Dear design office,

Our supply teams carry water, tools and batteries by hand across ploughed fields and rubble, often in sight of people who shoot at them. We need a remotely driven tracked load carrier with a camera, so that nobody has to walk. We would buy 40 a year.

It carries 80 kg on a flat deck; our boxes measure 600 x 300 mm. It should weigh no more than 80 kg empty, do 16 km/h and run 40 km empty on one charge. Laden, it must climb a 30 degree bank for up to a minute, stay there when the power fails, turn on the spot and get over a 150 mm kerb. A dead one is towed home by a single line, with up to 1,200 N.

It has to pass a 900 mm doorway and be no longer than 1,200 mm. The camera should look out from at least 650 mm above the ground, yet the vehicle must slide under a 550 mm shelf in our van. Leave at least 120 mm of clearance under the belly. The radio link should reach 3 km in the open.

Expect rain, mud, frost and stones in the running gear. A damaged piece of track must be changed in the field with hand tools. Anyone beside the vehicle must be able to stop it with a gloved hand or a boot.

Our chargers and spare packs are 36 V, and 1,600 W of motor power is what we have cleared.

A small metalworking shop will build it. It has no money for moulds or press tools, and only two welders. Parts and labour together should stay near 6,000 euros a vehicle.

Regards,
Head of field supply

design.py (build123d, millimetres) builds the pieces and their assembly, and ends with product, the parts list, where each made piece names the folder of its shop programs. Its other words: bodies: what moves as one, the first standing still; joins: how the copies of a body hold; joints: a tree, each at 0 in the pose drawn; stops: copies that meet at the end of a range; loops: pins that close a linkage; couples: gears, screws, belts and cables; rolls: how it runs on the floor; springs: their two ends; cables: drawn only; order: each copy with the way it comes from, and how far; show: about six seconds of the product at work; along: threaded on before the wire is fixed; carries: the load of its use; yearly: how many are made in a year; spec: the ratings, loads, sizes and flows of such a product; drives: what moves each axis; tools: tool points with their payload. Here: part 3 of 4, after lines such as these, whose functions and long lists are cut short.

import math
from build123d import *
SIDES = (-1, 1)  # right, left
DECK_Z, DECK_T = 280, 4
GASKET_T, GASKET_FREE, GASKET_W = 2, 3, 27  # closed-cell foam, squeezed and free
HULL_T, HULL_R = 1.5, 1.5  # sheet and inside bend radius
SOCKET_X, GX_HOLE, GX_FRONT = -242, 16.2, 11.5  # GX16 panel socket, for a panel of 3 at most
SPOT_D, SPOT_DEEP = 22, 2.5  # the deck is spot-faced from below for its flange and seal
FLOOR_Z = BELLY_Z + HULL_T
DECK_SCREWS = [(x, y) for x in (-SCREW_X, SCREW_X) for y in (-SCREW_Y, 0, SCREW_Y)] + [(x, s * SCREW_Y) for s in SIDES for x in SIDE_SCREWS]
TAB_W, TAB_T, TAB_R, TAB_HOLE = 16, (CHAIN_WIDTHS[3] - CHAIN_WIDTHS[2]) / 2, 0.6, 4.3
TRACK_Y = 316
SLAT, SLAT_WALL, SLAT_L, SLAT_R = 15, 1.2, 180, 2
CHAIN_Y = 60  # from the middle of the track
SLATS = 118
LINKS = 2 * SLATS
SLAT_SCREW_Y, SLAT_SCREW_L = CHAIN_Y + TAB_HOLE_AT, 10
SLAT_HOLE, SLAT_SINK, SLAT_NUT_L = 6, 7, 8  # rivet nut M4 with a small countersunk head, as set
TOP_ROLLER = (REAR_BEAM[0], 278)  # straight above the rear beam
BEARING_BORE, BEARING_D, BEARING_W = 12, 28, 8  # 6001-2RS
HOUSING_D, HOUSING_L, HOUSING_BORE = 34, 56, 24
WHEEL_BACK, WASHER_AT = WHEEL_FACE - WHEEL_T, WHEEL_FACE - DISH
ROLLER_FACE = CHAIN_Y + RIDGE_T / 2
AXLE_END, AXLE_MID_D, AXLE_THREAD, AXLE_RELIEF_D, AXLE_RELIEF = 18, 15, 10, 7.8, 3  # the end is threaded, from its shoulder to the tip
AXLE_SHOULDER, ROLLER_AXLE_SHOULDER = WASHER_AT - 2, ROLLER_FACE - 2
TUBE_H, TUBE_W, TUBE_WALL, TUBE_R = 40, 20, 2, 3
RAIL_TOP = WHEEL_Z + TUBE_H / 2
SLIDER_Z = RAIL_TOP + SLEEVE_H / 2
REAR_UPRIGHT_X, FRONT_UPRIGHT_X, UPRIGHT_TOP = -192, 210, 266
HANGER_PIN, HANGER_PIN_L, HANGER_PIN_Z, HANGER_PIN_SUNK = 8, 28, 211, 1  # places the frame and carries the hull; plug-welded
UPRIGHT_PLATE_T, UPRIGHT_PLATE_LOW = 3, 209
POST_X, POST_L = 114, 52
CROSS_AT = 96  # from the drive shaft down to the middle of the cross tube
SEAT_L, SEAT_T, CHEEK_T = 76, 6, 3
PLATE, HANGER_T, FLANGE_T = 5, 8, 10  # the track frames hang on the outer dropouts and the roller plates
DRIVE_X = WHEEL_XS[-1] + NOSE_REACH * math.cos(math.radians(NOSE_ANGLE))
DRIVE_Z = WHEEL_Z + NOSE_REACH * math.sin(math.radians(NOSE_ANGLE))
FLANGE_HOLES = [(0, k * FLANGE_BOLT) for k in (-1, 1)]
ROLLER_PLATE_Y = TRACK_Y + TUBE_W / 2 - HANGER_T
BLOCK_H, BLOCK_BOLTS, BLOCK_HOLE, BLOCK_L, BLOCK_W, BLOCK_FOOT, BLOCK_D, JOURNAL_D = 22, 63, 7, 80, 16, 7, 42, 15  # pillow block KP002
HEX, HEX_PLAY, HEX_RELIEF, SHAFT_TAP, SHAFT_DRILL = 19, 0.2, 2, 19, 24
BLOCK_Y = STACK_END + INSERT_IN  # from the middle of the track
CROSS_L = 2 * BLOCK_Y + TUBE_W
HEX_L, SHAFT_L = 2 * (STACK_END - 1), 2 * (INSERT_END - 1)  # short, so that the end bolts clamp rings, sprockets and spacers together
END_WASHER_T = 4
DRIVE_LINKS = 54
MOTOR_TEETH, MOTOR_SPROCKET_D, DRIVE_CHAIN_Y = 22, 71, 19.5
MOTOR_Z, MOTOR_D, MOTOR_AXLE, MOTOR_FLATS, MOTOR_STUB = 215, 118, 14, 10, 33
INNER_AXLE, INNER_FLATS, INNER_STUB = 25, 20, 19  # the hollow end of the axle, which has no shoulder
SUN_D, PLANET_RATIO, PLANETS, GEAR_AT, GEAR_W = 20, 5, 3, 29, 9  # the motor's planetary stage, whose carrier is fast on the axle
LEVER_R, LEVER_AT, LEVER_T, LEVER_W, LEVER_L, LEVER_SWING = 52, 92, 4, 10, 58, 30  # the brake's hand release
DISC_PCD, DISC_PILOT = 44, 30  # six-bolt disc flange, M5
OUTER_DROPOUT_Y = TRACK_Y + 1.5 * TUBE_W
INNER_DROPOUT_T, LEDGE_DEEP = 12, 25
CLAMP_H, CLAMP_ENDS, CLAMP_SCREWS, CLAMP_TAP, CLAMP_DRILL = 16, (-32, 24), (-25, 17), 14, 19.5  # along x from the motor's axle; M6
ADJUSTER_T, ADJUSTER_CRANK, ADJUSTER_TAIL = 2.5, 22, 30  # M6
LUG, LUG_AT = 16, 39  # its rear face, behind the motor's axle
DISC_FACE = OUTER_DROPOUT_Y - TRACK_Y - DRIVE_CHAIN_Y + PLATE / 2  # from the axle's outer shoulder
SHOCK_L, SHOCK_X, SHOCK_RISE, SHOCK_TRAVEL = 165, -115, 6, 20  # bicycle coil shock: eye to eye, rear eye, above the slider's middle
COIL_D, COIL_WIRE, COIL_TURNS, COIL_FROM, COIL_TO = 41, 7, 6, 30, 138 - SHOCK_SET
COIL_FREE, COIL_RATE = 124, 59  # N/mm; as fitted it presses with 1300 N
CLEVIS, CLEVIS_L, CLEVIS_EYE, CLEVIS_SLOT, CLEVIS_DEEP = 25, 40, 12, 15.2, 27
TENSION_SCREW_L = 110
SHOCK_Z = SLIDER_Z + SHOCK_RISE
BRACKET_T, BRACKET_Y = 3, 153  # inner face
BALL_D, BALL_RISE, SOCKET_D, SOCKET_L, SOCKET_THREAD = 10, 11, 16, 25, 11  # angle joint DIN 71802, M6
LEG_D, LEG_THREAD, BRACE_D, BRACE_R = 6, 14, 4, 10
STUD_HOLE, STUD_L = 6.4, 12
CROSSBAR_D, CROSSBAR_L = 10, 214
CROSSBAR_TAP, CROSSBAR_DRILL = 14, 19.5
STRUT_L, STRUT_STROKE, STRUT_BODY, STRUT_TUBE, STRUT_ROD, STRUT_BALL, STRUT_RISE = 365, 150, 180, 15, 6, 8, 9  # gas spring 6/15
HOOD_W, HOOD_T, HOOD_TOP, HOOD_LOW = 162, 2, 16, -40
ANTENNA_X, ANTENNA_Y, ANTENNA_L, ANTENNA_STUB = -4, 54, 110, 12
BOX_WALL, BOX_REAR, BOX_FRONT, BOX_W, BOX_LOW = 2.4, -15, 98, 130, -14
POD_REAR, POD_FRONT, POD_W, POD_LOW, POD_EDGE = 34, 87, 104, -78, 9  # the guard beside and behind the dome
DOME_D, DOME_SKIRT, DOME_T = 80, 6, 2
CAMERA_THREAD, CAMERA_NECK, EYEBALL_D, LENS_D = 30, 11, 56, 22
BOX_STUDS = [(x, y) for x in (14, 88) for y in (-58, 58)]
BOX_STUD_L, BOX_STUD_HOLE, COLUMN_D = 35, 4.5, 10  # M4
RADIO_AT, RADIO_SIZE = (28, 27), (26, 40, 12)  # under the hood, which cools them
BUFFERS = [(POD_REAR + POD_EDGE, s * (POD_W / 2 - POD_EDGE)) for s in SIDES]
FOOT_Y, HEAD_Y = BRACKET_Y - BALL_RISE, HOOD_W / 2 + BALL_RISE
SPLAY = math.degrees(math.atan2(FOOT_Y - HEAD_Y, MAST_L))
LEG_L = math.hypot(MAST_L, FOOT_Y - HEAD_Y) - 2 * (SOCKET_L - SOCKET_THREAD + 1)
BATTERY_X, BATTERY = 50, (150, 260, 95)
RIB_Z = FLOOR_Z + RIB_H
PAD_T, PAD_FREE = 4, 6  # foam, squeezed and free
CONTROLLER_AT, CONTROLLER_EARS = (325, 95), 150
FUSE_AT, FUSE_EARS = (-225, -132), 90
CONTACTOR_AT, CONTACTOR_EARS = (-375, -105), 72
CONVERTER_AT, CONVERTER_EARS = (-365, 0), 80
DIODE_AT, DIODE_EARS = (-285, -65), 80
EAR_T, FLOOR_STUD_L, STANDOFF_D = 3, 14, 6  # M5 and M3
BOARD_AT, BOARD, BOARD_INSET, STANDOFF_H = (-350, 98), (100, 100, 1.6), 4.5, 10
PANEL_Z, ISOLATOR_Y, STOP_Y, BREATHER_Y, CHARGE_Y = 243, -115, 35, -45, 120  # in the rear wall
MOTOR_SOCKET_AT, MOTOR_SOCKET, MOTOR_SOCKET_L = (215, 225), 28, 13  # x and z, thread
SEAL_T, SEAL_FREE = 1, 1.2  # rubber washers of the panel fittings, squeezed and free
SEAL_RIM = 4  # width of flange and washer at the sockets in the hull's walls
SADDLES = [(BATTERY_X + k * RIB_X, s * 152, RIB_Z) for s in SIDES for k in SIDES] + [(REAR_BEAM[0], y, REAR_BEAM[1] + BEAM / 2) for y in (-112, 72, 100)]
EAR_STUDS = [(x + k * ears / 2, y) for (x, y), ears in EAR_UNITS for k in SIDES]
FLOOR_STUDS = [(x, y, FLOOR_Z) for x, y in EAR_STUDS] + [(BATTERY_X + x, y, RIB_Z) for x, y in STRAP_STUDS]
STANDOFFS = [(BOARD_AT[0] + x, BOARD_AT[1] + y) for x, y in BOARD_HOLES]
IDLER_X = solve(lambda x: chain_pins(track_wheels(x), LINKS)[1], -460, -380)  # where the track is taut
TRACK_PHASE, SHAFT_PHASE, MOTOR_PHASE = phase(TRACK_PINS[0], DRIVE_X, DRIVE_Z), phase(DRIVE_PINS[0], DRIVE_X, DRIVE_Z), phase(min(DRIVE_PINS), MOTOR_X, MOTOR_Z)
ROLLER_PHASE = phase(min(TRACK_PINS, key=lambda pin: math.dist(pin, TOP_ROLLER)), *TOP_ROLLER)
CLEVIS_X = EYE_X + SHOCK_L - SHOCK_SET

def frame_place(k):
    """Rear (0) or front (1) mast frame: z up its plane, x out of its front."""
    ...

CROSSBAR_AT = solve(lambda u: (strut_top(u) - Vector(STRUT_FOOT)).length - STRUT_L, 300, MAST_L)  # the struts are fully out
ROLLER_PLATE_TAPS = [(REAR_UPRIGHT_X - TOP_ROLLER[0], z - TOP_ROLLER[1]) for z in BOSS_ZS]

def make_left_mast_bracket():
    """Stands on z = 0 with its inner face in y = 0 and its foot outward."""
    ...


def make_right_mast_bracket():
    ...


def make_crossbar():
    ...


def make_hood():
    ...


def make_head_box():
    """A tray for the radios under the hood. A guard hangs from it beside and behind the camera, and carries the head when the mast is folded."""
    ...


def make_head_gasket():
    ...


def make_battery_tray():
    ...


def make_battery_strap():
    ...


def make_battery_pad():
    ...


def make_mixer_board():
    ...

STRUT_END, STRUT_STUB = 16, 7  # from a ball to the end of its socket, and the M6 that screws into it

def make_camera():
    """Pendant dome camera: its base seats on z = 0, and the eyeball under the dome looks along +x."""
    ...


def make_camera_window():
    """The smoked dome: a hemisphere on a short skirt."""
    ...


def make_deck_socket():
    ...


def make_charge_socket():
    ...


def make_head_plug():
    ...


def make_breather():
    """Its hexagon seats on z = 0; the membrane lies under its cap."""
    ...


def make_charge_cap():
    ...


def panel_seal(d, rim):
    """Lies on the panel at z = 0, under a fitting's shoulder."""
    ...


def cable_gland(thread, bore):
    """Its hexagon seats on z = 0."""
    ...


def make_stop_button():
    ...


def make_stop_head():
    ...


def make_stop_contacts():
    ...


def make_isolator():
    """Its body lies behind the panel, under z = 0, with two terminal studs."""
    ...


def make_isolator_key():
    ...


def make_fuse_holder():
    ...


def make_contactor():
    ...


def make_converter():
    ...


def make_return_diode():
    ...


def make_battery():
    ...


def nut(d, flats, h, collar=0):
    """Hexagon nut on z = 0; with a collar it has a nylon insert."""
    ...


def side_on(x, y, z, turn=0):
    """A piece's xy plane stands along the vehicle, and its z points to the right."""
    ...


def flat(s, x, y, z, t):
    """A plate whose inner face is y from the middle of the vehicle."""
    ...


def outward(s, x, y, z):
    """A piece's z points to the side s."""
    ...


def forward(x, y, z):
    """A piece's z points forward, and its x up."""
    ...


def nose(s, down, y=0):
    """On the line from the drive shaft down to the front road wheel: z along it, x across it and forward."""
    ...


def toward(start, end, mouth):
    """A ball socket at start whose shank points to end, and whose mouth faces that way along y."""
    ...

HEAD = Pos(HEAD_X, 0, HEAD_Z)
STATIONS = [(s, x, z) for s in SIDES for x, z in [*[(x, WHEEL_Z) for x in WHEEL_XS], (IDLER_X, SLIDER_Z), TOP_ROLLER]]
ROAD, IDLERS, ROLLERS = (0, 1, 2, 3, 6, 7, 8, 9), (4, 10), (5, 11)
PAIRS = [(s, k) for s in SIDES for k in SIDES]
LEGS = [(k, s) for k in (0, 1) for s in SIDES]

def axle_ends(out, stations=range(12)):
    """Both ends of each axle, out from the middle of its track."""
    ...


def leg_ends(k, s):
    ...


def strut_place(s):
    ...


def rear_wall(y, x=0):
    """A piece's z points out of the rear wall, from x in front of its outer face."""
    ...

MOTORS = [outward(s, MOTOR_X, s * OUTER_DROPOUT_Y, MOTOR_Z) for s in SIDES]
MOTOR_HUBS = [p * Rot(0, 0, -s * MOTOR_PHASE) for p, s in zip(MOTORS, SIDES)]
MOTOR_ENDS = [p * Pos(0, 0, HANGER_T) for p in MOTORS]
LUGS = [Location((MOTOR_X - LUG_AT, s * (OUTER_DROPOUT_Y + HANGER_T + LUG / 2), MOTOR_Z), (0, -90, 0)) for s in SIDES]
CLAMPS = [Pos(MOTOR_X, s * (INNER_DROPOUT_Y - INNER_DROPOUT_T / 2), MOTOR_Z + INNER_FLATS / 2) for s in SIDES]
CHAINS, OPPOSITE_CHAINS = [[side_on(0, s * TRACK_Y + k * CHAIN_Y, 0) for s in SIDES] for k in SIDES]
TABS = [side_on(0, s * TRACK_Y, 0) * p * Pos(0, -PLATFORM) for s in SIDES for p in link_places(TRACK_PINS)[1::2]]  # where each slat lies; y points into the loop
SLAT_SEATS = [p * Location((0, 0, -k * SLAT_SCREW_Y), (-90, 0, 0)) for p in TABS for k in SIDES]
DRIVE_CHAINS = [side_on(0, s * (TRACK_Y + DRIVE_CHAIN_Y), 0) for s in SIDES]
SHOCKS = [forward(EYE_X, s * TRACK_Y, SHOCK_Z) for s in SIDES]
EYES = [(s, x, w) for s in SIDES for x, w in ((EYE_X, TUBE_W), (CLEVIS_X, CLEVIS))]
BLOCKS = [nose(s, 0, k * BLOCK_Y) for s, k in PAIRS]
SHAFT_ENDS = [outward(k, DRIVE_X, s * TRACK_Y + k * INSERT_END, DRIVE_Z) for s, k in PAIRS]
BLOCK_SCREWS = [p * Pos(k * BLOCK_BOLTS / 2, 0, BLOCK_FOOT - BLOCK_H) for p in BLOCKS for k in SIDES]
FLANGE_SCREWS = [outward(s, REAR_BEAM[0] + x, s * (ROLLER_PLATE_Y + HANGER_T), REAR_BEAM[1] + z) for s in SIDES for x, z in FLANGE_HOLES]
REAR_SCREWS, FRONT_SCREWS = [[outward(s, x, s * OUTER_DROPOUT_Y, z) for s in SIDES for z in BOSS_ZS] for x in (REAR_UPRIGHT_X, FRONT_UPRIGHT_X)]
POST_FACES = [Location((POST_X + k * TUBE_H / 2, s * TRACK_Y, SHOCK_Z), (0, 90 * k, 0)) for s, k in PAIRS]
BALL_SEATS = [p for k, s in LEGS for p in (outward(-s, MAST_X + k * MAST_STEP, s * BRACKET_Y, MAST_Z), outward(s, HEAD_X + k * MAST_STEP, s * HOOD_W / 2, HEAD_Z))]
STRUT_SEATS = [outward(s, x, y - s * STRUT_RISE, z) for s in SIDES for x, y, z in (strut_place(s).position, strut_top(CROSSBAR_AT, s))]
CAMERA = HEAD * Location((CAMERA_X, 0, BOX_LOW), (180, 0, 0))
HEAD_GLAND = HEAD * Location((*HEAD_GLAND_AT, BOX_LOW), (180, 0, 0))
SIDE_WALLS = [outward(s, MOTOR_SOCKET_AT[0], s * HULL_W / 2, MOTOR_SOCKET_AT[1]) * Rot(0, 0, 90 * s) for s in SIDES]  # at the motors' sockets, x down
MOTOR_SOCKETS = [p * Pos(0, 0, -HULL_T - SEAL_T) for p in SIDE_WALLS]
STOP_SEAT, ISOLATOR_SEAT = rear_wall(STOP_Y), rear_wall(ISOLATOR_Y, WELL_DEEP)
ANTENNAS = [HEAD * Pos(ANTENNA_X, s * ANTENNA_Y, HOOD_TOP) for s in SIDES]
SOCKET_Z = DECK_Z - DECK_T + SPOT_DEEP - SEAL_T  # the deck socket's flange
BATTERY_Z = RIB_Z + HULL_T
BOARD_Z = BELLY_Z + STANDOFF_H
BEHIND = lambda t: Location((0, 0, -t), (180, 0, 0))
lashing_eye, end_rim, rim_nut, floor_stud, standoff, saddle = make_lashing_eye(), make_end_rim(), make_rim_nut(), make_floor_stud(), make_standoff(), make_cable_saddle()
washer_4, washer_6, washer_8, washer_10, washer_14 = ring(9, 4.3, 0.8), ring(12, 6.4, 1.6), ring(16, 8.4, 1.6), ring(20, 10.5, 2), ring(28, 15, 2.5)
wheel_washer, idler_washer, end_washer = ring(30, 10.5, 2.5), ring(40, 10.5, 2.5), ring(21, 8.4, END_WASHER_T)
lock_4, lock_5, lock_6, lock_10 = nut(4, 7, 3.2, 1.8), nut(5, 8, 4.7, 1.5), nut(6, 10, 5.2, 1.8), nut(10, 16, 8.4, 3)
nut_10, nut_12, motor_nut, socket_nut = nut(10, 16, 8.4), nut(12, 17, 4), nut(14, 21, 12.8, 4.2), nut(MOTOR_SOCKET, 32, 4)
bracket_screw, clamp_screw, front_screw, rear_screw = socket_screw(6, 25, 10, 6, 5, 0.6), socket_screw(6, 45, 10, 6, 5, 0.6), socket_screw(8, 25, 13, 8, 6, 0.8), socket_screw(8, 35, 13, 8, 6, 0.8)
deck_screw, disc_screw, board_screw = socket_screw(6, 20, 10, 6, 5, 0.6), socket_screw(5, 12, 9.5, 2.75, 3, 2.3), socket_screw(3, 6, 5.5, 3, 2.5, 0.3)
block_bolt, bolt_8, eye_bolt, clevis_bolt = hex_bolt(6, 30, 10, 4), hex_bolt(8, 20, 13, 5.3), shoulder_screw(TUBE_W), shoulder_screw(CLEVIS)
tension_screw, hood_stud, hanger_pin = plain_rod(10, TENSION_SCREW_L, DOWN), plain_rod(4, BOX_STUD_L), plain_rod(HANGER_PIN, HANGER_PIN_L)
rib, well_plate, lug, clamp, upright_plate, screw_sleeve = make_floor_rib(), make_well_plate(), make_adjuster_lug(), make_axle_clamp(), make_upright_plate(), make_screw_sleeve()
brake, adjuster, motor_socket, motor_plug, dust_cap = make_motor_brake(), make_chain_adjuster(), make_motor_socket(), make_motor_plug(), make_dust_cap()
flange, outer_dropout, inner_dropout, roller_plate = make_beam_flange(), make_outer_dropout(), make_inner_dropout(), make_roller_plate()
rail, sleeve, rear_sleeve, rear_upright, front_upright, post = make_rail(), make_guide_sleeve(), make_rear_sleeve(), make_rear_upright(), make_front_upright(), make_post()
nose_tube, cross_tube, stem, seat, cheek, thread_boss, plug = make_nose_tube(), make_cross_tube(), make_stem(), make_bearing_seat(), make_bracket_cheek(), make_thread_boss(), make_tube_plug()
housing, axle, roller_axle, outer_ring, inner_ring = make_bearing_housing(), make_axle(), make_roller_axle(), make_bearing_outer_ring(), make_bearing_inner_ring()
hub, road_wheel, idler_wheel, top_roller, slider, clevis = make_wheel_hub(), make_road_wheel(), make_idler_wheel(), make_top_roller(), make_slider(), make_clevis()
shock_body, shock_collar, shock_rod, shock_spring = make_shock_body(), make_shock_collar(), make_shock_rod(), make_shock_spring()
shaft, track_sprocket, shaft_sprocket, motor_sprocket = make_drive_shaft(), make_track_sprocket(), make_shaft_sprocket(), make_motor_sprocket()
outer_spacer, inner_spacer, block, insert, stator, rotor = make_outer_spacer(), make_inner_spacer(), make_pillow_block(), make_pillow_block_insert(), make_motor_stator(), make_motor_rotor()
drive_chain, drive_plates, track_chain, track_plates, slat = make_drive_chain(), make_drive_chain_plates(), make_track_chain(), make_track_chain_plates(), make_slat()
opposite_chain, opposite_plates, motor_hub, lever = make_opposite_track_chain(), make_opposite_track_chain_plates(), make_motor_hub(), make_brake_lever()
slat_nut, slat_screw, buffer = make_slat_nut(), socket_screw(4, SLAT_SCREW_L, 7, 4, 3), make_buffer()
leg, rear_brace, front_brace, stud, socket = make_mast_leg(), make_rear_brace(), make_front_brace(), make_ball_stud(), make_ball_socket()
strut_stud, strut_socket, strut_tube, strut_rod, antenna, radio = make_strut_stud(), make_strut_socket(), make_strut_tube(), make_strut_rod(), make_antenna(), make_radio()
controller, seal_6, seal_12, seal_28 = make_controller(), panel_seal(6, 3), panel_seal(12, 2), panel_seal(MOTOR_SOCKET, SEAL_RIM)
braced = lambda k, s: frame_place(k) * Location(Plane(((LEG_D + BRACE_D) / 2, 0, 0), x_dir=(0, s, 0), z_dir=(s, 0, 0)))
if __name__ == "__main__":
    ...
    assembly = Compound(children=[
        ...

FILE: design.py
        *[Pos(POST_X, s * TRACK_Y, RAIL_TOP) * post for s in SIDES],  # Post
        *[nose(s, CROSS_AT + TUBE_W / 2) * BEHIND(0) * nose_tube for s in SIDES],  # Nose tube
        *[nose(s, CROSS_AT, CROSS_L / 2) * Rot(90, 0, 0) * cross_tube for s in SIDES],  # Cross tube
        *[p * BEHIND(BLOCK_H + SEAT_T) * Rot(0, 0, 180) * stem for p in BLOCKS],  # Stem
        *[p * BEHIND(BLOCK_H) * seat for p in BLOCKS],  # Bearing seat
        *[nose(s, 0, k * (CROSS_L + CHEEK_T) / 2 + CHEEK_T / 2) * Rot(90, 0, 0) * cheek for s, k in PAIRS],  # Bracket cheek
        *[nose(s, CROSS_AT, k * CROSS_L / 2) * Rot(-90 * k, 0, 0) * plug for s, k in PAIRS],  # Tube plug
        *[Pos(POST_X, s * TRACK_Y, RAIL_TOP + POST_L) * plug for s in SIDES],  # Tube plug
        *[flat(s, TOP_ROLLER[0], ROLLER_PLATE_Y, TOP_ROLLER[1], HANGER_T) * roller_plate for s in SIDES],  # Roller plate
        *[flat(s, REAR_UPRIGHT_X, OUTER_DROPOUT_Y, UPRIGHT_PLATE_LOW, UPRIGHT_PLATE_T) * upright_plate for s in SIDES],  # Upright plate
        *[p * Pos(0, 0, UPRIGHT_PLATE_T) * rear_screw for p in REAR_SCREWS],  # Rear frame screw
        *[p * Pos(0, 0, HANGER_T) * washer_8 for p in FRONT_SCREWS],  # Frame washer
        *[p * Pos(0, 0, HANGER_T + 1.6) * front_screw for p in FRONT_SCREWS],  # Frame screw
        *[p * washer_8 for p in FLANGE_SCREWS],  # Washer M8
        *[p * Pos(0, 0, 1.6) * bolt_8 for p in FLANGE_SCREWS],  # Bolt M8
        *[p * BEHIND(BLOCK_FOOT + SEAT_T) * block_bolt for p in BLOCK_SCREWS],  # Block bolt
        *[p * washer_6 for p in BLOCK_SCREWS],  # Block washer
        *[p * Pos(0, 0, 1.6) * lock_6 for p in BLOCK_SCREWS],  # Block nut

        *[side_on(STATIONS[i][1], STATIONS[i][0] * TRACK_Y, STATIONS[i][2]) * housing for i in ROAD],  # Rail housing
        *[side_on(STATIONS[i][1], STATIONS[i][0] * TRACK_Y, STATIONS[i][2]) * housing for i in IDLERS + ROLLERS],  # Bearing housing
        *[side_on(STATIONS[i][1], STATIONS[i][0] * TRACK_Y, STATIONS[i][2]) * axle for i in ROAD + IDLERS],  # Axle
        *[side_on(TOP_ROLLER[0], s * TRACK_Y, TOP_ROLLER[1]) * roller_axle for s in SIDES],  # Roller axle
        *[p * outer_ring for p in axle_ends(HOUSING_L / 2 - BEARING_W)],  # Bearing outer ring
        *[p * inner_ring for p in axle_ends(HOUSING_L / 2 - BEARING_W)],  # Bearing inner ring
        *[p * hub for p in axle_ends(HOUSING_L / 2, ROAD + IDLERS)],  # Wheel hub
        *[p * road_wheel for p in axle_ends(WHEEL_BACK, ROAD)],  # Road wheel
        *[p * idler_wheel for p in axle_ends(WHEEL_BACK, IDLERS)],  # Idler wheel
        *[p * Rot(0, 0, -k * ROLLER_PHASE) * top_roller for p, k in zip(axle_ends(HOUSING_L / 2, ROLLERS), 2 * SIDES)],  # Top roller
        *[p * wheel_washer for p in axle_ends(WASHER_AT, ROAD)],  # Wheel washer
        *[p * idler_washer for p in axle_ends(WASHER_AT, IDLERS)],  # Idler washer
        *[p * washer_10 for p in axle_ends(ROLLER_FACE, ROLLERS)],  # Roller washer
        *[p * lock_10 for p in axle_ends(WASHER_AT + 2.5, ROAD + IDLERS) + axle_ends(ROLLER_FACE + 2, ROLLERS)],  # Axle nut

        *[forward(IDLER_X, s * TRACK_Y, SLIDER_Z) * slider for s in SIDES],  # Slider
        *[p * shock_body for p in SHOCKS],  # Shock body
        *[p * shock_collar for p in SHOCKS],  # Shock collar
        *[p * shock_rod for p in SHOCKS],  # Shock rod
        *[p * shock_spring for p in SHOCKS],  # Shock spring
        *[Pos(CLEVIS_X, s * TRACK_Y, SHOCK_Z) * clevis for s in SIDES],  # Clevis
        *[outward(-s, x, s * (TRACK_Y - w / 2), SHOCK_Z) * eye_bolt for s, x, w in EYES[::2]],  # Eye bolt
        *[outward(-s, x, s * (TRACK_Y - w / 2), SHOCK_Z) * clevis_bolt for s, x, w in EYES[1::2]],  # Clevis bolt
        *[outward(s, x, s * (TRACK_Y + w / 2), SHOCK_Z) * washer_6 for s, x, w in EYES],  # Eye washer
        *[outward(s, x, s * (TRACK_Y + w / 2 + 1.6), SHOCK_Z) * lock_6 for s, x, w in EYES],  # Eye nut
        *[Location((CLEVIS_X - CLEVIS_EYE + CLEVIS_DEEP + 1, s * TRACK_Y, SHOCK_Z), (0, -90, 0)) * tension_screw for s in SIDES],  # Tension screw
        *[p * washer_10 for p in POST_FACES],  # Tension washer
        *[p * Pos(0, 0, 2) * nut_10 for p in POST_FACES[::2]],  # Tension nut
        *[p * Pos(0, 0, 2) * lock_10 for p in POST_FACES[1::2]],  # Tension lock nut

        *[p * Rot(90, 0, 0) * block for p in BLOCKS],  # Pillow block
        *[outward(k, DRIVE_X, s * TRACK_Y + k * BLOCK_Y, DRIVE_Z) * insert for s, k in PAIRS],  # Pillow block insert
        *[side_on(DRIVE_X, s * TRACK_Y, DRIVE_Z, TRACK_PHASE) * shaft for s in SIDES],  # Drive shaft
        *[p * end_washer for p in SHAFT_ENDS],  # Shaft washer
        *[p * Pos(0, 0, END_WASHER_T) * bolt_8 for p in SHAFT_ENDS],  # Shaft bolt
        *[side_on(DRIVE_X, s * TRACK_Y + k * CHAIN_Y, DRIVE_Z, TRACK_PHASE) * track_sprocket for s, k in PAIRS],  # Track sprocket
        *[side_on(DRIVE_X, s * (TRACK_Y + DRIVE_CHAIN_Y), DRIVE_Z, SHAFT_PHASE) * shaft_sprocket for s in SIDES],  # Shaft sprocket
        *[outward(s, DRIVE_X, s * (TRACK_Y + DRIVE_CHAIN_Y + PLATE / 2), DRIVE_Z) * outer_spacer for s in SIDES],  # Outer spacer
        *[outward(-s, DRIVE_X, s * (TRACK_Y + DRIVE_CHAIN_Y - PLATE / 2), DRIVE_Z) * inner_spacer for s in SIDES],  # Inner spacer
        *[p * stator for p in MOTORS],  # Motor stator
        *[p * rotor for p in MOTORS],  # Motor rotor
        *[p * motor_hub for p in MOTOR_HUBS],  # Motor hub
        *[p * brake for p in MOTORS],  # Motor brake
        *[p * Rot(0, 0, -LEVER_SWING / 2) * lever for p in MOTORS],  # Brake lever
        *[p * Pos(0, 0, PLATE / 2 - DISC_FACE) * motor_sprocket for p in MOTOR_HUBS],  # Motor sprocket
        *[p * Rot(0, 0, 60 * k) * Pos(DISC_PCD / 2, 0, PLATE - DISC_FACE) * disc_screw for p in MOTOR_HUBS for k in range(6)],  # Sprocket screw
        *[p * adjuster for p in MOTOR_ENDS],  # Chain adjuster
        *[p * lock_6 for p in LUGS],  # Adjuster nut
        *[p * Pos(0, 0, ADJUSTER_T) * washer_14 for p in MOTOR_ENDS],  # Motor washer
        *[p * Pos(0, 0, ADJUSTER_T + 2.5) * motor_nut for p in MOTOR_ENDS],  # Motor nut
        *[p * clamp for p in CLAMPS],  # Axle clamp
        *[p * Pos(x, 0, CLAMP_H) * clamp_screw for p in CLAMPS for x in CLAMP_SCREWS],  # Clamp screw
        *[p * drive_chain for p in DRIVE_CHAINS],  # Drive chain
        *[p * drive_plates for p in DRIVE_CHAINS],  # Drive chain plates
        *[p * track_chain for p in CHAINS],  # Track chain
        *[p * track_plates for p in CHAINS],  # Track chain plates
        *[p * opposite_chain for p in OPPOSITE_CHAINS],  # Opposite track chain
        *[p * opposite_plates for p in OPPOSITE_CHAINS],  # Opposite track chain plates
        *[p * Pos(0, -SLAT / 2) * slat for p in TABS],  # Slat
        *[p * slat_nut for p in SLAT_SEATS],  # Slat nut
        *[p * Pos(0, 0, TAB_T) * slat_screw for p in SLAT_SEATS],  # Slat screw

        Pos(0, -BRACKET_Y, DECK_Z) * make_right_mast_bracket(),  # Right mast bracket-1
        Pos(0, BRACKET_Y, DECK_Z) * make_left_mast_bracket(),  # Left mast bracket-1
        *[frame_place(k) * Location((0, s * FOOT_Y, 0), (s * SPLAY, 0, 0)) * Pos(0, 0, SOCKET_L - SOCKET_THREAD + 1) * leg for k, s in LEGS],  # Mast leg
        *[braced(0, s) * rear_brace for s in SIDES],  # Rear brace
        *[braced(1, s) * front_brace for s in SIDES],  # Front brace
        frame_place(0) * side_on(-(LEG_D + CROSSBAR_D) / 2, 0, CROSSBAR_AT) * make_crossbar(),  # Crossbar-1
        *[p * stud for p in BALL_SEATS],  # Ball stud
        *[p * dust_cap for p in BALL_SEATS],  # Dust cap
        *[p * socket for k, s in LEGS for p in (toward(*leg_ends(k, s), s), toward(*leg_ends(k, s)[::-1], -s))],  # Ball socket
        *[p * BEHIND(HOOD_T) * washer_6 for p in BALL_SEATS[1::2]],  # Hood washer
        *[p * BEHIND(t) * lock_6 for p, t in zip(BALL_SEATS, (BRACKET_T, HOOD_T + 1.6) * 4)],  # Stud nut
        *[p * BEHIND(BRACKET_T) * lock_6 for p in STRUT_SEATS[::2]],  # Stud nut
        *[p * strut_stud for p in STRUT_SEATS],  # Strut stud
        *[strut_place(s) * end * strut_socket for s in SIDES for end in (Location(), Location((STRUT_L, 0, 0), (0, 0, 180)))],  # Strut socket
        *[strut_place(s) * strut_tube for s in SIDES],  # Strut tube
        *[strut_place(s) * strut_rod for s in SIDES],  # Strut rod
        HEAD * make_hood(),  # Hood-1
        HEAD * make_head_box(),  # Head box-1
        HEAD * Pos(0, 0, HOOD_TOP - HOOD_T - GASKET_FREE) * make_head_gasket(),  # Head gasket-1
        *[HEAD * Pos(x, y, HOOD_TOP) * BEHIND(HOOD_T) * hood_stud for x, y in BOX_STUDS],  # Hood stud
        *[HEAD * Pos(x, y, BOX_LOW) * BEHIND(0) * washer_4 for x, y in BOX_STUDS],  # Box washer
        *[HEAD * Pos(x, y, BOX_LOW) * BEHIND(0.8) * lock_4 for x, y in BOX_STUDS],  # Box nut
        *[p * Pos(0, 0, SEAL_T) * antenna for p in ANTENNAS],  # Antenna
        *[p * seal_6 for p in ANTENNAS],  # Seal 6
        *[p * BEHIND(HOOD_T) * lock_6 for p in ANTENNAS],  # Antenna nut
        CAMERA * Pos(0, 0, SEAL_T) * make_camera(),  # Camera-1
        CAMERA * Pos(0, 0, SEAL_T) * make_camera_window(),  # Camera window-1
        CAMERA * panel_seal(CAMERA_THREAD, 4),  # Seal 30-1
        CAMERA * BEHIND(BOX_WALL) * nut(CAMERA_THREAD, 36, 5),  # Camera nut-1
        HEAD * Pos(RADIO_AT[0], -RADIO_AT[1], HOOD_TOP - HOOD_T) * radio,  # Receiver-1
        HEAD * Pos(*RADIO_AT, HOOD_TOP - HOOD_T) * radio,  # Video transmitter-1
        HEAD_GLAND * Pos(0, 0, SEAL_T) * cable_gland(12, 6),  # Head gland-1
        *[p * seal_12 for p in (HEAD_GLAND, rear_wall(BREATHER_Y))],  # Seal 12
        HEAD_GLAND * BEHIND(BOX_WALL) * nut_12,  # Head gland nut-1
        *[HEAD * Pos(x, y, POD_LOW) * buffer for x, y in BUFFERS],  # Buffer
        Pos(SOCKET_X, 0, SOCKET_Z) * make_deck_socket(),  # Deck socket-1
        Pos(SOCKET_X, 0, DECK_Z) * nut(16, 19, 2.5),  # Deck socket nut-1
        Pos(SOCKET_X, 0, SOCKET_Z) * make_head_plug(),  # Head plug-1

        Pos(BATTERY_X, 0, RIB_Z) * make_battery_tray(),  # Battery tray-1
        Pos(BATTERY_X, 0, BATTERY_Z) * make_battery(),  # Battery-1
        Pos(BATTERY_X, 0, BATTERY_Z + BATTERY[2] + PAD_T - PAD_FREE) * make_battery_pad(),  # Battery pad-1
        Pos(BATTERY_X, 0, BATTERY_Z) * make_battery_strap(),  # Battery strap-1
        *[Pos(CONTROLLER_AT[0], s * CONTROLLER_AT[1], FLOOR_Z) * controller for s in SIDES],  # Controller
        Pos(*FUSE_AT, FLOOR_Z) * make_fuse_holder(),  # Fuse holder-1
        Pos(*CONTACTOR_AT, FLOOR_Z) * make_contactor(),  # Contactor-1
        Pos(*CONVERTER_AT, FLOOR_Z) * make_converter(),  # Converter-1
        Pos(*DIODE_AT, FLOOR_Z) * make_return_diode(),  # Return diode-1
        *[Pos(x, y, z + EAR_T) * lock_5 for x, y, z in FLOOR_STUDS],  # Floor nut
        *[Pos(*p) * saddle for p in SADDLES],  # Cable saddle
        Pos(*BOARD_AT, BOARD_Z) * make_mixer_board(),  # Mixer board-1
        *[Pos(x, y, BOARD_Z + BOARD[2]) * board_screw for x, y in STANDOFFS],  # Board screw
        *[p * motor_socket for p in MOTOR_SOCKETS],  # Motor socket
        *[p * socket_nut for p in SIDE_WALLS],  # Motor socket nut
        *[p * motor_plug for p in MOTOR_SOCKETS],  # Motor plug
        *[p * BEHIND(HULL_T) * seal_28 for p in SIDE_WALLS],  # Seal 28
        Pos(SOCKET_X, 0, DECK_Z) * BEHIND(DECK_T - SPOT_DEEP) * panel_seal(16, 2),  # Seal 16-1
        STOP_SEAT * panel_seal(22, 3.5),  # Seal 22-1
        ISOLATOR_SEAT * BEHIND(HULL_T) * panel_seal(22, 8),  # Isolator gasket-1
        rear_wall(CHARGE_Y) * BEHIND(HULL_T) * panel_seal(20, SEAL_RIM),  # Seal 20-1
        STOP_SEAT * Pos(0, 0, SEAL_T) * make_stop_button(),  # Stop button-1
        STOP_SEAT * Pos(0, 0, SEAL_T) * make_stop_head(),  # Stop button head-1
        STOP_SEAT * Pos(0, 0, SEAL_T) * make_stop_contacts(),  # Stop button contacts-1
        STOP_SEAT * BEHIND(HULL_T) * nut(22, 27, 6),  # Stop button nut-1
        ISOLATOR_SEAT * Pos(0, 0, -HULL_T - SEAL_T) * make_isolator(),  # Isolator-1
        ISOLATOR_SEAT * Pos(0, 0, -HULL_T - SEAL_T) * make_isolator_key(),  # Isolator key-1
        ISOLATOR_SEAT * nut(22, 27, 5),  # Isolator nut-1
        rear_wall(BREATHER_Y, -SEAL_T) * make_breather(),  # Breather-1
        rear_wall(BREATHER_Y) * BEHIND(HULL_T) * nut_12,  # Breather nut-1
        rear_wall(CHARGE_Y, HULL_T + SEAL_T) * make_charge_socket(),  # Charge socket-1
        rear_wall(CHARGE_Y) * nut(20, 23, 3),  # Charge socket nut-1
        rear_wall(CHARGE_Y, HULL_T + SEAL_T) * make_charge_cap(),  # Charge socket cap-1
    ])

# ---------------------------------------------------------------- product

STEEL, ALLOY = "mild steel S235", "aluminium 5052-H32"
BLACK, LIME, ZINC = "black paint", "#6fb421 paint", "zinc steel"
PATCH = " with locking patch"


def made(name, material, finish, folder=None, **more):
    return {name: {"folder": folder or name.lower().replace(" ", "_"), "material": material, "finish": finish, **more}}


def bought(name, what, material=None, finish=ZINC, grams=None, **more):
    return {name: {"bought": what, **{k: v for k, v in dict(material=material, finish=finish, grams=grams).items() if v}, **more}}


def thread(male, d, pitch, start, end):
    start, end = [p if isinstance(p, (tuple, list)) else (0, 0, p) for p in (start, end)]
    return {"male": male, "d": d, "pitch": pitch, "from": list(start), "to": list(end)}


def named(name, *numbers):
    """Copies by their numbers, counted from 0."""
    return [f"{name}-{n + 1}" for n in numbers]


def one(name, n=0):
    return f"{name}-{n + 1}"


def pair(name, n):
    return named(name, 2 * n, 2 * n + 1)


def put(copies, way=None, travel=60, **more):
    return {"put": [copies] if isinstance(copies, str) else copies, **({"from": list(way), "travel": travel} if way else {}), **more}


def group(name, *steps):
    return {"group": name, "steps": list(steps)}


def hinge(name, on, at, axis=(0, 1, 0), **more):
    return {"name": name, "type": "hinge", "on": on, "moves": name, "at": list(at), "axis": list(axis), **more}


def cable(d, finish, *points):
    """A lead through points; a point may name its body first."""
    spots = [(p[0], Vector(p[1])) if next(iter(p)) in bodies else ("frame", Vector(p)) for p in points]
    runs = [(b[1] - a[1]).normalized() for a, b in zip(spots, spots[1:])]
    return {"d": d, "finish": finish, "through": [[on, list(p), list((u + v).normalized())] for (on, p), u, v in zip(spots, runs[:1] + runs, runs + runs[-1:])]}


TRACK_CHAIN = f"attachment roller chain ISO 606 06B-1, {LINKS} links with connecting link, a wide bent tab WA1 on every outer link, hole {TAB_HOLE}"
DRIVE_CHAIN = f"roller chain ISO 606 06B-1, {DRIVE_LINKS} links with connecting link"

MOTOR = (f"geared brushless hub motor for 8 inch scooter wheels, 36 V 800 W, planetary {PLANET_RATIO}:1 without freewheel, 830 rpm, 18.5 N m at 50 A, 0.045 ohm, Hall sensors, thermistor, six-bolt flange, "
         "with spring-applied parking brake 6 N m on the rotor, 12 V 10 W, latching hand release and its switch")
BLOCK = "pillow block KP002, shaft 15, sealed"
BEARING = "ball bearing 6001-2RS C3, 12 x 28 x 8"
SHOCK = f"bicycle coil shock absorber, {SHOCK_L} eye to eye, spring {COIL_RATE} N/mm, {COIL_FREE} long free and {COIL_TO - COIL_FROM} fitted"
JOINT = "angle ball joint DIN 71802 CS M6, ball 10, with securing clip and dust cap"
STRUT = "gas spring 6/15, stroke 150, length 365, 50 N, screw-on ball sockets"
CAMERA_UNIT = f"pendant dome camera 1080p, 10x digital zoom, smoked dome {DOME_D}, IP66, 12 V 2 W"
STOP = "latching mushroom stop switch for a 22 mm hole, 40 mm head, twist release, 1 NC, 10 A, IP65"
ISOLATOR = "battery isolator switch 48 V 100 A"
GX16, GX20 = "GX16-4 panel socket, potted, 125 V 5 A", "GX20-4 charge socket with cap, potted, 250 V 10 A a pin"
MOTOR_CONNECTOR, BREATHER = "keyed motor connector IP67, 3 poles of 60 A and 9 of 5 A", "screw-in breather M12 x 1.5, PTFE membrane that bursts at 0.2 bar, IP67"
AERIAL, HEAD_GLAND_UNIT = "rod antenna with bulkhead socket", "cable gland M12 x 1.5, nylon, IP68, insert for three wires"

pieces = {}
for entry in [
    made("Hull pan", STEEL, BLACK), made("Right hull side", STEEL, BLACK), made("Left hull side", STEEL, BLACK), made("End rim", STEEL, BLACK),
    made("Floor rib", STEEL, BLACK), made("Switch well", STEEL, BLACK), made("Well plate", STEEL, BLACK), made("Tow lug", STEEL, BLACK),
    made("Rear beam", STEEL, BLACK), made("Front beam", STEEL, BLACK), made("Outer dropout", STEEL, BLACK), made("Adjuster lug", STEEL, BLACK),
    made("Inner dropout", STEEL, BLACK, threads=[thread(False, 6, 1, *[(x, -INNER_FLATS / 2 - deep, INNER_DROPOUT_T / 2) for deep in (0, CLAMP_TAP)]) for x in CLAMP_SCREWS]),
    made("Axle clamp", "steel C45", "blackened steel"), made("Upright plate", STEEL, "blackened steel"),
    made("Roller plate", STEEL, BLACK, threads=[thread(False, 8, 1.25, (x, y, 0), (x, y, HANGER_T)) for x, y in ROLLER_PLATE_TAPS]),
    made("Beam flange", STEEL, BLACK, threads=[thread(False, 8, 1.25, (x, y, 0), (x, y, FLANGE_T)) for x, y in FLANGE_HOLES]),
    made("Deck", ALLOY, "#12753a paint"), made("Lashing eye", STEEL, ZINC), made("Deck gasket", "foam", "black rubber"), made("Head gasket", "foam", "black rubber"),  # closed-cell EPDM, self-adhesive
    *[made(name, STEEL, LIME) for name in ("Rail", "Guide sleeve", "Rear sleeve", "Rear upright", "Front upright", "Post", "Nose tube", "Cross tube", "Stem", "Bracket cheek", "Screw sleeve")],
    made("Thread boss", STEEL, LIME, threads=[thread(False, 8, 1.25, 0, TUBE_W)]),
    made("Bearing seat", STEEL, LIME, threads=[thread(False, 6, 1, (k * BLOCK_BOLTS / 2, 0, 0), (k * BLOCK_BOLTS / 2, 0, SEAT_T)) for k in SIDES]),
    made("Rail housing", STEEL, LIME, "bearing_housing"), made("Bearing housing", STEEL, BLACK),
    *[made(name, "steel C45", ZINC, threads=[thread(True, AXLE_THREAD, 1.5, k * (shoulder + AXLE_END), k * (shoulder + AXLE_RELIEF)) for k in SIDES])
      for name, shoulder in (("Axle", AXLE_SHOULDER), ("Roller axle", ROLLER_AXLE_SHOULDER))],
    *[made(name, "PA6", "#1e1e1e plastic") for name in ("Road wheel", "Idler wheel")], made("Wheel hub", "aluminium 6061-T6", "aluminium"), made("Top roller", "steel C45", "blackened steel"),
    made("Slider", STEEL, BLACK),
    made("Clevis", STEEL, "blackened steel", threads=[thread(False, 10, 1.5, (CLEVIS_L - CLEVIS_EYE, 0, 0), (CLEVIS_DEEP - CLEVIS_EYE, 0, 0))]),
    made("Drive shaft", "steel C45", ZINC, threads=[thread(False, 8, 1.25, k * SHAFT_L / 2, k * (SHAFT_L / 2 - SHAFT_TAP)) for k in SIDES]),
    made("Track sprocket", "steel C45", "blackened steel"), made("Shaft sprocket", "steel C45", "blackened steel"), made("Motor sprocket", "steel C45", ZINC),
    made("Outer spacer", STEEL, "blackened steel"), made("Inner spacer", STEEL, "blackened steel"), made("Slat", STEEL, ZINC),
    made("Right mast bracket", STEEL, BLACK), made("Left mast bracket", STEEL, BLACK), made("Rear brace", STEEL, BLACK), made("Front brace", STEEL, BLACK),
    made("Mast leg", "alloy steel 42CrMo4", BLACK, threads=[thread(True, 6, 1, 0, LEG_THREAD), thread(True, 6, 1, LEG_L, LEG_L - LEG_THREAD)]),
    made("Crossbar", STEEL, BLACK, threads=[thread(False, 6, 1, k * CROSSBAR_L / 2, k * (CROSSBAR_L / 2 - CROSSBAR_TAP)) for k in SIDES]),
    made("Hood", ALLOY, "#b9bac2 paint"), made("Head box", "ASA", "black plastic"),
    made("Battery tray", ALLOY, "aluminium"), made("Battery strap", ALLOY, "aluminium"), made("Battery pad", "foam", "dark grey"), made("Mixer board", "FR4", "green"),

    *[bought(name, TRACK_CHAIN, "steel", "blackened steel", 665) for name in ("Track chain", "Opposite track chain")],
    *[bought(name, TRACK_CHAIN, "steel", "blackened steel", 445) for name in ("Track chain plates", "Opposite track chain plates")],
    bought("Slat nut", "knurled rivet nut M4, small countersunk head, sheet 0.5 to 2", "steel", ZINC, 1.1, set=True, threads=[thread(False, 4, 0.7, -SLAT_WALL - 1.8, -SLAT_NUT_L)]),
    bought("Slat screw", f"ISO4762 M4x{SLAT_SCREW_L}" + PATCH),
    bought("Drive chain", DRIVE_CHAIN, "steel", "steel", 151), bought("Drive chain plates", DRIVE_CHAIN, "steel", "blackened steel", 60),
    bought("Motor stator", MOTOR, "steel", "steel", 1600, threads=[thread(True, MOTOR_AXLE, 1.5, 0, MOTOR_STUB)]), bought("Motor rotor", MOTOR, "steel", "steel", 560),
    bought("Motor brake", MOTOR, "steel", BLACK, 750), bought("Brake lever", MOTOR, "steel", "blackened steel", 65),
    bought("Chain adjuster", f"chain adjuster for an axle of {MOTOR_AXLE}, M6", "steel", "blackened steel", 22, threads=[thread(True, 6, 1, *[(-ADJUSTER_CRANK - run, 0, LUG / 2) for run in (2, ADJUSTER_TAIL)])]),
    bought("Motor hub", MOTOR, "aluminium", BLACK, 620, threads=[thread(False, 5, 0.8, *[(p.position.X, p.position.Y, -DISC_FACE - deep) for deep in (0, 10)]) for p in PolarLocations(DISC_PCD / 2, 6)]),
    bought("Pillow block", BLOCK, "zinc", "#b4b4b0 paint", 85), bought("Pillow block insert", BLOCK, "bearing steel 100Cr6", "bright steel", 25),
    bought("Bearing outer ring", BEARING, "bearing steel 100Cr6", "bright steel", 14), bought("Bearing inner ring", BEARING, "bearing steel 100Cr6", "bright steel", 7),
    bought("Shock body", SHOCK, "aluminium", BLACK, 130), bought("Shock collar", SHOCK, "aluminium", "chrome", 25), bought("Shock rod", SHOCK, "steel", "chrome", 110),
    bought("Shock spring", SHOCK, "spring steel", BLACK, 235),
    bought("Tube plug", "ribbed end plug for tube 40 x 20 x 2", "polyethylene", "black plastic", 5),
    bought("Ball stud", JOINT, "steel", ZINC, 9, threads=[thread(True, 6, 1, 0, -STUD_L)]), bought("Dust cap", JOINT, "rubber EPDM", "black rubber", 0.4),
    bought("Ball socket", JOINT, "steel", ZINC, 17, threads=[thread(False, 6, 1, (SOCKET_L, 0, 0), (SOCKET_L - SOCKET_THREAD, 0, 0))]),
    bought("Strut stud", STRUT, "steel", ZINC, 6, threads=[thread(True, 6, 1, 0, -STUD_L)]), bought("Strut socket", STRUT, "steel", ZINC, 9, threads=[thread(False, 6, 1, (STRUT_END, 0, 0), (STRUT_END - STRUT_STUB - 1, 0, 0))]),
    bought("Strut tube", STRUT, STEEL, BLACK, 81, threads=[thread(True, 6, 1, (STRUT_END, 0, 0), (STRUT_END - STRUT_STUB, 0, 0))]),
    bought("Strut rod", STRUT, "steel C35", "blackened steel", 38, threads=[thread(True, 6, 1, (STRUT_L - STRUT_END, 0, 0), (STRUT_L - STRUT_END + STRUT_STUB, 0, 0))]),
    bought("Antenna", AERIAL, "TPU", "black plastic", 14, threads=[thread(True, 6, 1, 0, -ANTENNA_STUB)]), bought("Antenna nut", "ISO7040 M6"),
    bought("Camera", CAMERA_UNIT, "aluminium", BLACK, 160, threads=[thread(True, CAMERA_THREAD, 1.5, 0, -CAMERA_NECK)]), bought("Camera window", CAMERA_UNIT, "PC", "#34463f plastic", 27),
    bought("Camera nut", CAMERA_UNIT, "aluminium", BLACK, 6, threads=[thread(False, CAMERA_THREAD, 1.5, 0, 5)]),
    bought("Receiver", "radio control receiver 868 MHz, one-wire serial with telemetry, 12 V 0.5 W", "ABS", "black plastic", 15), bought("Video transmitter", "video transmitter 2.4 GHz, 12 V 3 W", "aluminium", "aluminium", 25),
    bought("Head gland", HEAD_GLAND_UNIT, "PA6", "black plastic", 3.5, threads=[thread(True, 12, 1.5, 0, -8)]), bought("Head gland nut", HEAD_GLAND_UNIT, "PA6", "black plastic", 0.7, threads=[thread(False, 12, 1.5, 0, 4)]),
    bought("Buffer", "self-adhesive rubber foot 16 x 8", "rubber", "black rubber", 2), bought("Cable saddle", "self-adhesive locking cable saddle, 18 x 18 inside", "PA6", "white plastic", 1.6),
    bought("Deck socket", GX16, "zinc", "nickel", 12, threads=[thread(True, 16, 1, 0, GX_FRONT)]), bought("Deck socket nut", GX16, "brass", "nickel", 2, threads=[thread(False, 16, 1, 0, 2.5)]),
    bought("Head plug", "GX16-4 cable plug, 200 V 5 A", "zinc", "nickel", 23, threads=[thread(False, 16, 1, 5.5, GX_FRONT)]),
    bought("Battery", "lithium-ion battery pack 36 V 30 Ah with protection board (BMS, 60 A), thermistor and fused charge port (20 A)", "PVC", "#1f4fa0 plastic", 6000),
    bought("Controller", "reversible brushless motor controller 36 V 30 A, phase current 50 A continuous and 75 A for 60 s, regenerative braking, Hall, thermistor and enable inputs", "aluminium", "aluminium", 420),
    bought("Fuse holder", "MIDI fuse holder with fuse 58 V 60 A", "PA6", "black plastic", 50), bought("Contactor", "DC contactor 48 V 100 A, coil 12 V 3 W", "PA6", "black plastic", 190),
    bought("Converter", "DC-DC converter 36 V to 12 V 5 A with input fuse, common ground", "aluminium", "aluminium", 120),
    bought("Return diode", "single rectifier diode module 110 A, 1600 V reverse, insulated base", "PA6", "black plastic", 110),
    bought("Motor socket", MOTOR_CONNECTOR + ", panel socket with leads", "PA6", "black plastic", 25, threads=[thread(True, MOTOR_SOCKET, 1.5, 0, MOTOR_SOCKET_L)]),
    bought("Motor socket nut", MOTOR_CONNECTOR + ", panel socket with leads", "brass", "nickel", 7, threads=[thread(False, MOTOR_SOCKET, 1.5, 0, 4)]),
    bought("Motor plug", MOTOR_CONNECTOR + ", elbow plug", "PA6", "black plastic", 35, threads=[thread(False, MOTOR_SOCKET, 1.5, 7, MOTOR_SOCKET_L)]),
    bought("Breather", BREATHER, "PA6", "black plastic", 2, threads=[thread(True, 12, 1.5, 0, -10)]), bought("Breather nut", BREATHER, "PA6", "black plastic", 0.7, threads=[thread(False, 12, 1.5, 0, 4)]),
    *[bought(f"Seal {d}", f"flat EPDM panel washer for a thread of {d}, {SEAL_FREE} thick", "rubber EPDM", "black rubber", 0.3) for d in (6, 12, 16, 20, 22, 28, 30)],
    bought("Stop button", STOP, "PA6", "yellow plastic", 14, threads=[thread(True, 22, 1.5, 0, -13)]), bought("Stop button head", STOP, "PA6", "red plastic", 14),
    bought("Stop button contacts", STOP, "PA6", "grey plastic", 17), bought("Stop button nut", STOP, "PA6", "grey plastic", 4, threads=[thread(False, 22, 1.5, 0, 6)]),
    bought("Isolator", ISOLATOR, "PA6", "black plastic", 80, threads=[thread(True, 22, 1.5, 0, 12)]), bought("Isolator key", ISOLATOR, "PA6", "red plastic", 8),
    bought("Isolator gasket", f"flat EPDM panel gasket 22 x 38, {SEAL_FREE} thick", "rubber EPDM", "black rubber", 1),
    bought("Isolator nut", ISOLATOR, "PA6", "black plastic", 3, threads=[thread(False, 22, 1.5, 0, 5)]),
    bought("Charge socket", GX20, "zinc", "nickel", 20, threads=[thread(True, 20, 1, 0, 13)]), bought("Charge socket nut", GX20, "brass", "nickel", 3, threads=[thread(False, 20, 1, 0, 3)]),
    bought("Charge socket cap", GX20, "zinc", "nickel", 10, threads=[thread(False, 20, 1, 6, 13)]),

    bought("Rim nut", "closed-end rivet nut M6 with seal under its head, sheet 0.5 to 3", "steel", ZINC, 7, set=True, threads=[thread(False, 6, 1, -4.5, -16)]),
    bought("Floor stud", f"projection weld screw M5 x {FLOOR_STUD_L}, ring projection", STEEL, BLACK, 3, threads=[thread(True, 5, 0.8, 3, FLOOR_STUD_L)]),
    bought("Standoff", f"blind weld standoff M3, {STANDOFF_D} x {STANDOFF_H}, ring projection", STEEL, BLACK, 3, threads=[thread(False, 3, 0.5, STANDOFF_H, STANDOFF_H - 6)]),
    bought("Hood stud", f"flangeless weld stud M4 x {BOX_STUD_L}, AlMg3", ALLOY, "aluminium", 1, threads=[thread(True, 4, 0.7, 1, BOX_STUD_L)]),
    bought("Deck washer", "ISO7089 M6"), bought("Deck screw", "ISO4762 M6x20" + PATCH), bought("Bracket screw", "ISO4762 M6x25" + PATCH), bought("Clamp screw", "ISO4762 M6x45" + PATCH),
    *[bought(name, what, finish="blackened steel") for name, what in (("Frame screw", "ISO4762 M8x25" + PATCH), ("Rear frame screw", "ISO4762 M8x35" + PATCH), ("Frame washer", "ISO7089 M8"))],
    bought("Hanger pin", f"ISO2338 {HANGER_PIN}x{HANGER_PIN_L}", finish="steel"), bought("Washer M8", "ISO7089 M8"), bought("Bolt M8", "ISO4017 M8x20" + PATCH),
    bought("Block bolt", "ISO4017 M6x30" + PATCH), bought("Block washer", "ISO7089 M6"),
    *[bought(name, f"shoulder screw ISO 7379, 8 x {w}, M6", "steel", ZINC, grams, threads=[thread(True, 6, 1, -w, -w - 11)]) for name, w, grams in (("Eye bolt", TUBE_W, 15), ("Clevis bolt", CLEVIS, 17))],
    *[bought(name, "ISO7089 M6") for name in ("Eye washer", "Hood washer")], *[bought(name, "ISO7040 M6") for name in ("Eye nut", "Block nut")], bought("Adjuster nut", "ISO7040 M6", finish="blackened steel"),
    bought("Wheel washer", "large washer ISO7093 M10, 30 x 2.5", "steel", ZINC, 12), bought("Shaft washer", f"thick washer DIN 7349 M8, 21 x {END_WASHER_T}", "steel", ZINC, 9), bought("Shaft bolt", "ISO4017 M8x20" + PATCH),
    bought("Idler washer", "penny washer M10, 40 x 2.5", "steel", ZINC, 23), bought("Roller washer", "ISO7089 M10"), bought("Axle nut", "ISO7040 M10"),
    bought("Tension screw", f"ROD M10x{TENSION_SCREW_L}"), bought("Tension washer", "ISO7089 M10"), bought("Tension nut", "ISO4032 M10"), bought("Tension lock nut", "ISO7040 M10"),
    bought("Sprocket screw", "ISO7380 M5x12" + PATCH), bought("Motor washer", "ISO7089 M14"), bought("Motor nut", "ISO10511 M14x1.5"),
    bought("Stud nut", "ISO7040 M6"), bought("Box washer", "ISO7089 M4"), bought("Box nut", "ISO10511 M4"), bought("Floor nut", "ISO7040 M5"), bought("Board screw", "ISO4762 M3x6" + PATCH),
]:
    pieces |= entry

SIDE_NAMES = ("right", "left")
STATION_NAMES = [f"{side} {what}" for side in SIDE_NAMES for what in ("wheel 1", "wheel 2", "wheel 3", "wheel 4", "idler", "top roller")]
X, Y, Z = Vector(1, 0, 0), Vector(0, 1, 0), Vector(0, 0, 1)
NOSE_WAY = nose(1, 0).z_axis.direction
MAST_FRONT = frame_place(0).x_axis.direction
REARMOST_SLAT = min(range(SLATS), key=lambda k: TABS[k].position.X)


def housing_of(i):
    return one("Rail housing", ROAD.index(i)) if i in ROAD else one("Bearing housing", (IDLERS + ROLLERS).index(i))


def wheels_of(i):
    return pair("Road wheel", ROAD.index(i)) if i in ROAD else pair("Idler wheel" if i in IDLERS else "Top roller", i // 6)


def axle_of(i):
    return one("Roller axle", i // 6) if i in ROLLERS else one("Axle", (ROAD + IDLERS).index(i))


def hubs_of(i):
    return [] if i in ROLLERS else pair("Wheel hub", (ROAD + IDLERS).index(i))


def washers_of(i):
    return pair("Wheel washer", ROAD.index(i)) if i in ROAD else pair("Idler washer" if i in IDLERS else "Roller washer", i // 6)


def nuts_of(i):
    return pair("Axle nut", (ROAD + IDLERS + ROLLERS).index(i))


def axle_steps(i):
    """The axle slides into the housing with one bearing pressed on, and takes the other; then come a wheel on its hub or a roller, a washer and a nut at each end."""
    first, second = [[one("Bearing outer ring", e), one("Bearing inner ring", e)] for e in (2 * i, 2 * i + 1)]
    steps = [group(f"axle {i + 1}", put(axle_of(i)), put(first, -Y, 70)), put(f"@axle {i + 1}", -Y, 130), put(second, Y, 70)]
    for hub, disc, k in zip(hubs_of(i), wheels_of(i), SIDES):
        steps += [group(f"hubbed {disc}", put(hub), put(disc, Y * k, 30)), put(f"@hubbed {disc}", Y * k, 50)]
    for copies in [wheels_of(i)] * (i in ROLLERS) + [washers_of(i), nuts_of(i)]:
        steps += [put(copy, Y * k) for copy, k in zip(copies, SIDES)]
    return steps


bodies, joints, couples, stops, springs, loops, drives = {"frame": ["Hull pan-1"]}, [], [], [], [], [], []
WALLS, SADDLE_COPIES = ["Right hull side-1", "Left hull side-1"], named("Cable saddle", *range(len(SADDLES)))
PAN_STUDS = named("Floor stud", *range(len(EAR_STUDS))) + named("Standoff", *range(4))
RIBS, RIB_STUDS = pair("Floor rib", 0), [pair("Floor stud", len(EAR_STUDS) // 2 + k) for k in (0, 1)]
# The welds are MIG, those of the mast TIG; the hull's seams run unbroken, and its studs are projection welded.
joins = [["Hull pan-1", wall, "weld"] for wall in WALLS] + [[rim, copy, "weld"] for rim in pair("End rim", 0) for copy in ["Hull pan-1", *WALLS]]
joins += [[one("Rim nut", i), WALLS[y > 0] if y else one("End rim", x > 0), "stake"] for i, (x, y) in enumerate(DECK_SCREWS)]
joins += [["Hull pan-1", copy, "weld"] for copy in [*PAN_STUDS, "Switch well-1", *pair("Well plate", 0), *RIBS, "Tow lug-1"]] + [["Switch well-1", copy, "weld"] for copy in pair("Well plate", 0)]
joins += [[rib_, copy, "weld"] for rib_, studs in zip(RIBS, RIB_STUDS) for copy in studs + WALLS]
joins += [[copy, "Hood-1", "weld"] for copy in named("Hood stud", *range(4))]
joins += [["Camera window-1", "Camera-1", "glue"]]
# Foam, buffer and saddles stick by their own adhesive, and the radios by heat-conducting tape
joins += [[copy, "Hood-1", "glue"] for copy in ("Receiver-1", "Video transmitter-1", "Head gasket-1")] + [["Battery pad-1", "Battery strap-1", "glue"], ["Deck gasket-1", "Deck-1", "glue"]]
joins += [[copy, "Head box-1", "glue"] for copy in pair("Buffer", 0)]
joins += [[copy, RIBS[x > BATTERY_X] if z == RIB_Z else "Rear beam-1", "glue"] for copy, (x, y, z) in zip(SADDLE_COPIES, SADDLES)]

# The dropouts of each side are welded with a dummy axle clamped in them, which keeps slot and ledge in line.
# Each weldment is tapped and coated after its last weld, before anything else goes onto it; threads, seats and clamped faces are masked.
order = [
    put("Hull pan-1"), put(PAN_STUDS, -Z, 30),
    *[step for rib_, studs in zip(RIBS, RIB_STUDS) for step in (group(f"studded {rib_}", put(rib_), put(studs, -Z, 40)), put(f"@studded {rib_}", Z, 150))],
    group("well", put("Switch well-1"), put("Well plate-1", -Z), put("Well plate-2", Z)), put("@well", X), put("Tow lug-1", -X),
    put("Right hull side-1", -Y), put("Left hull side-1", Y), put(pair("End rim", 0), Z), put("Rear beam-1", -Y, 520), put("Front beam-1", -Y, 550),
    *[put(one(name, n), Y * s, 100) for name in ("Beam flange", "Inner dropout", "Outer dropout", "Adjuster lug") for n, s in enumerate(SIDES)],
    put(named("Rim nut", *range(len(DECK_SCREWS))), Z, 30),
]
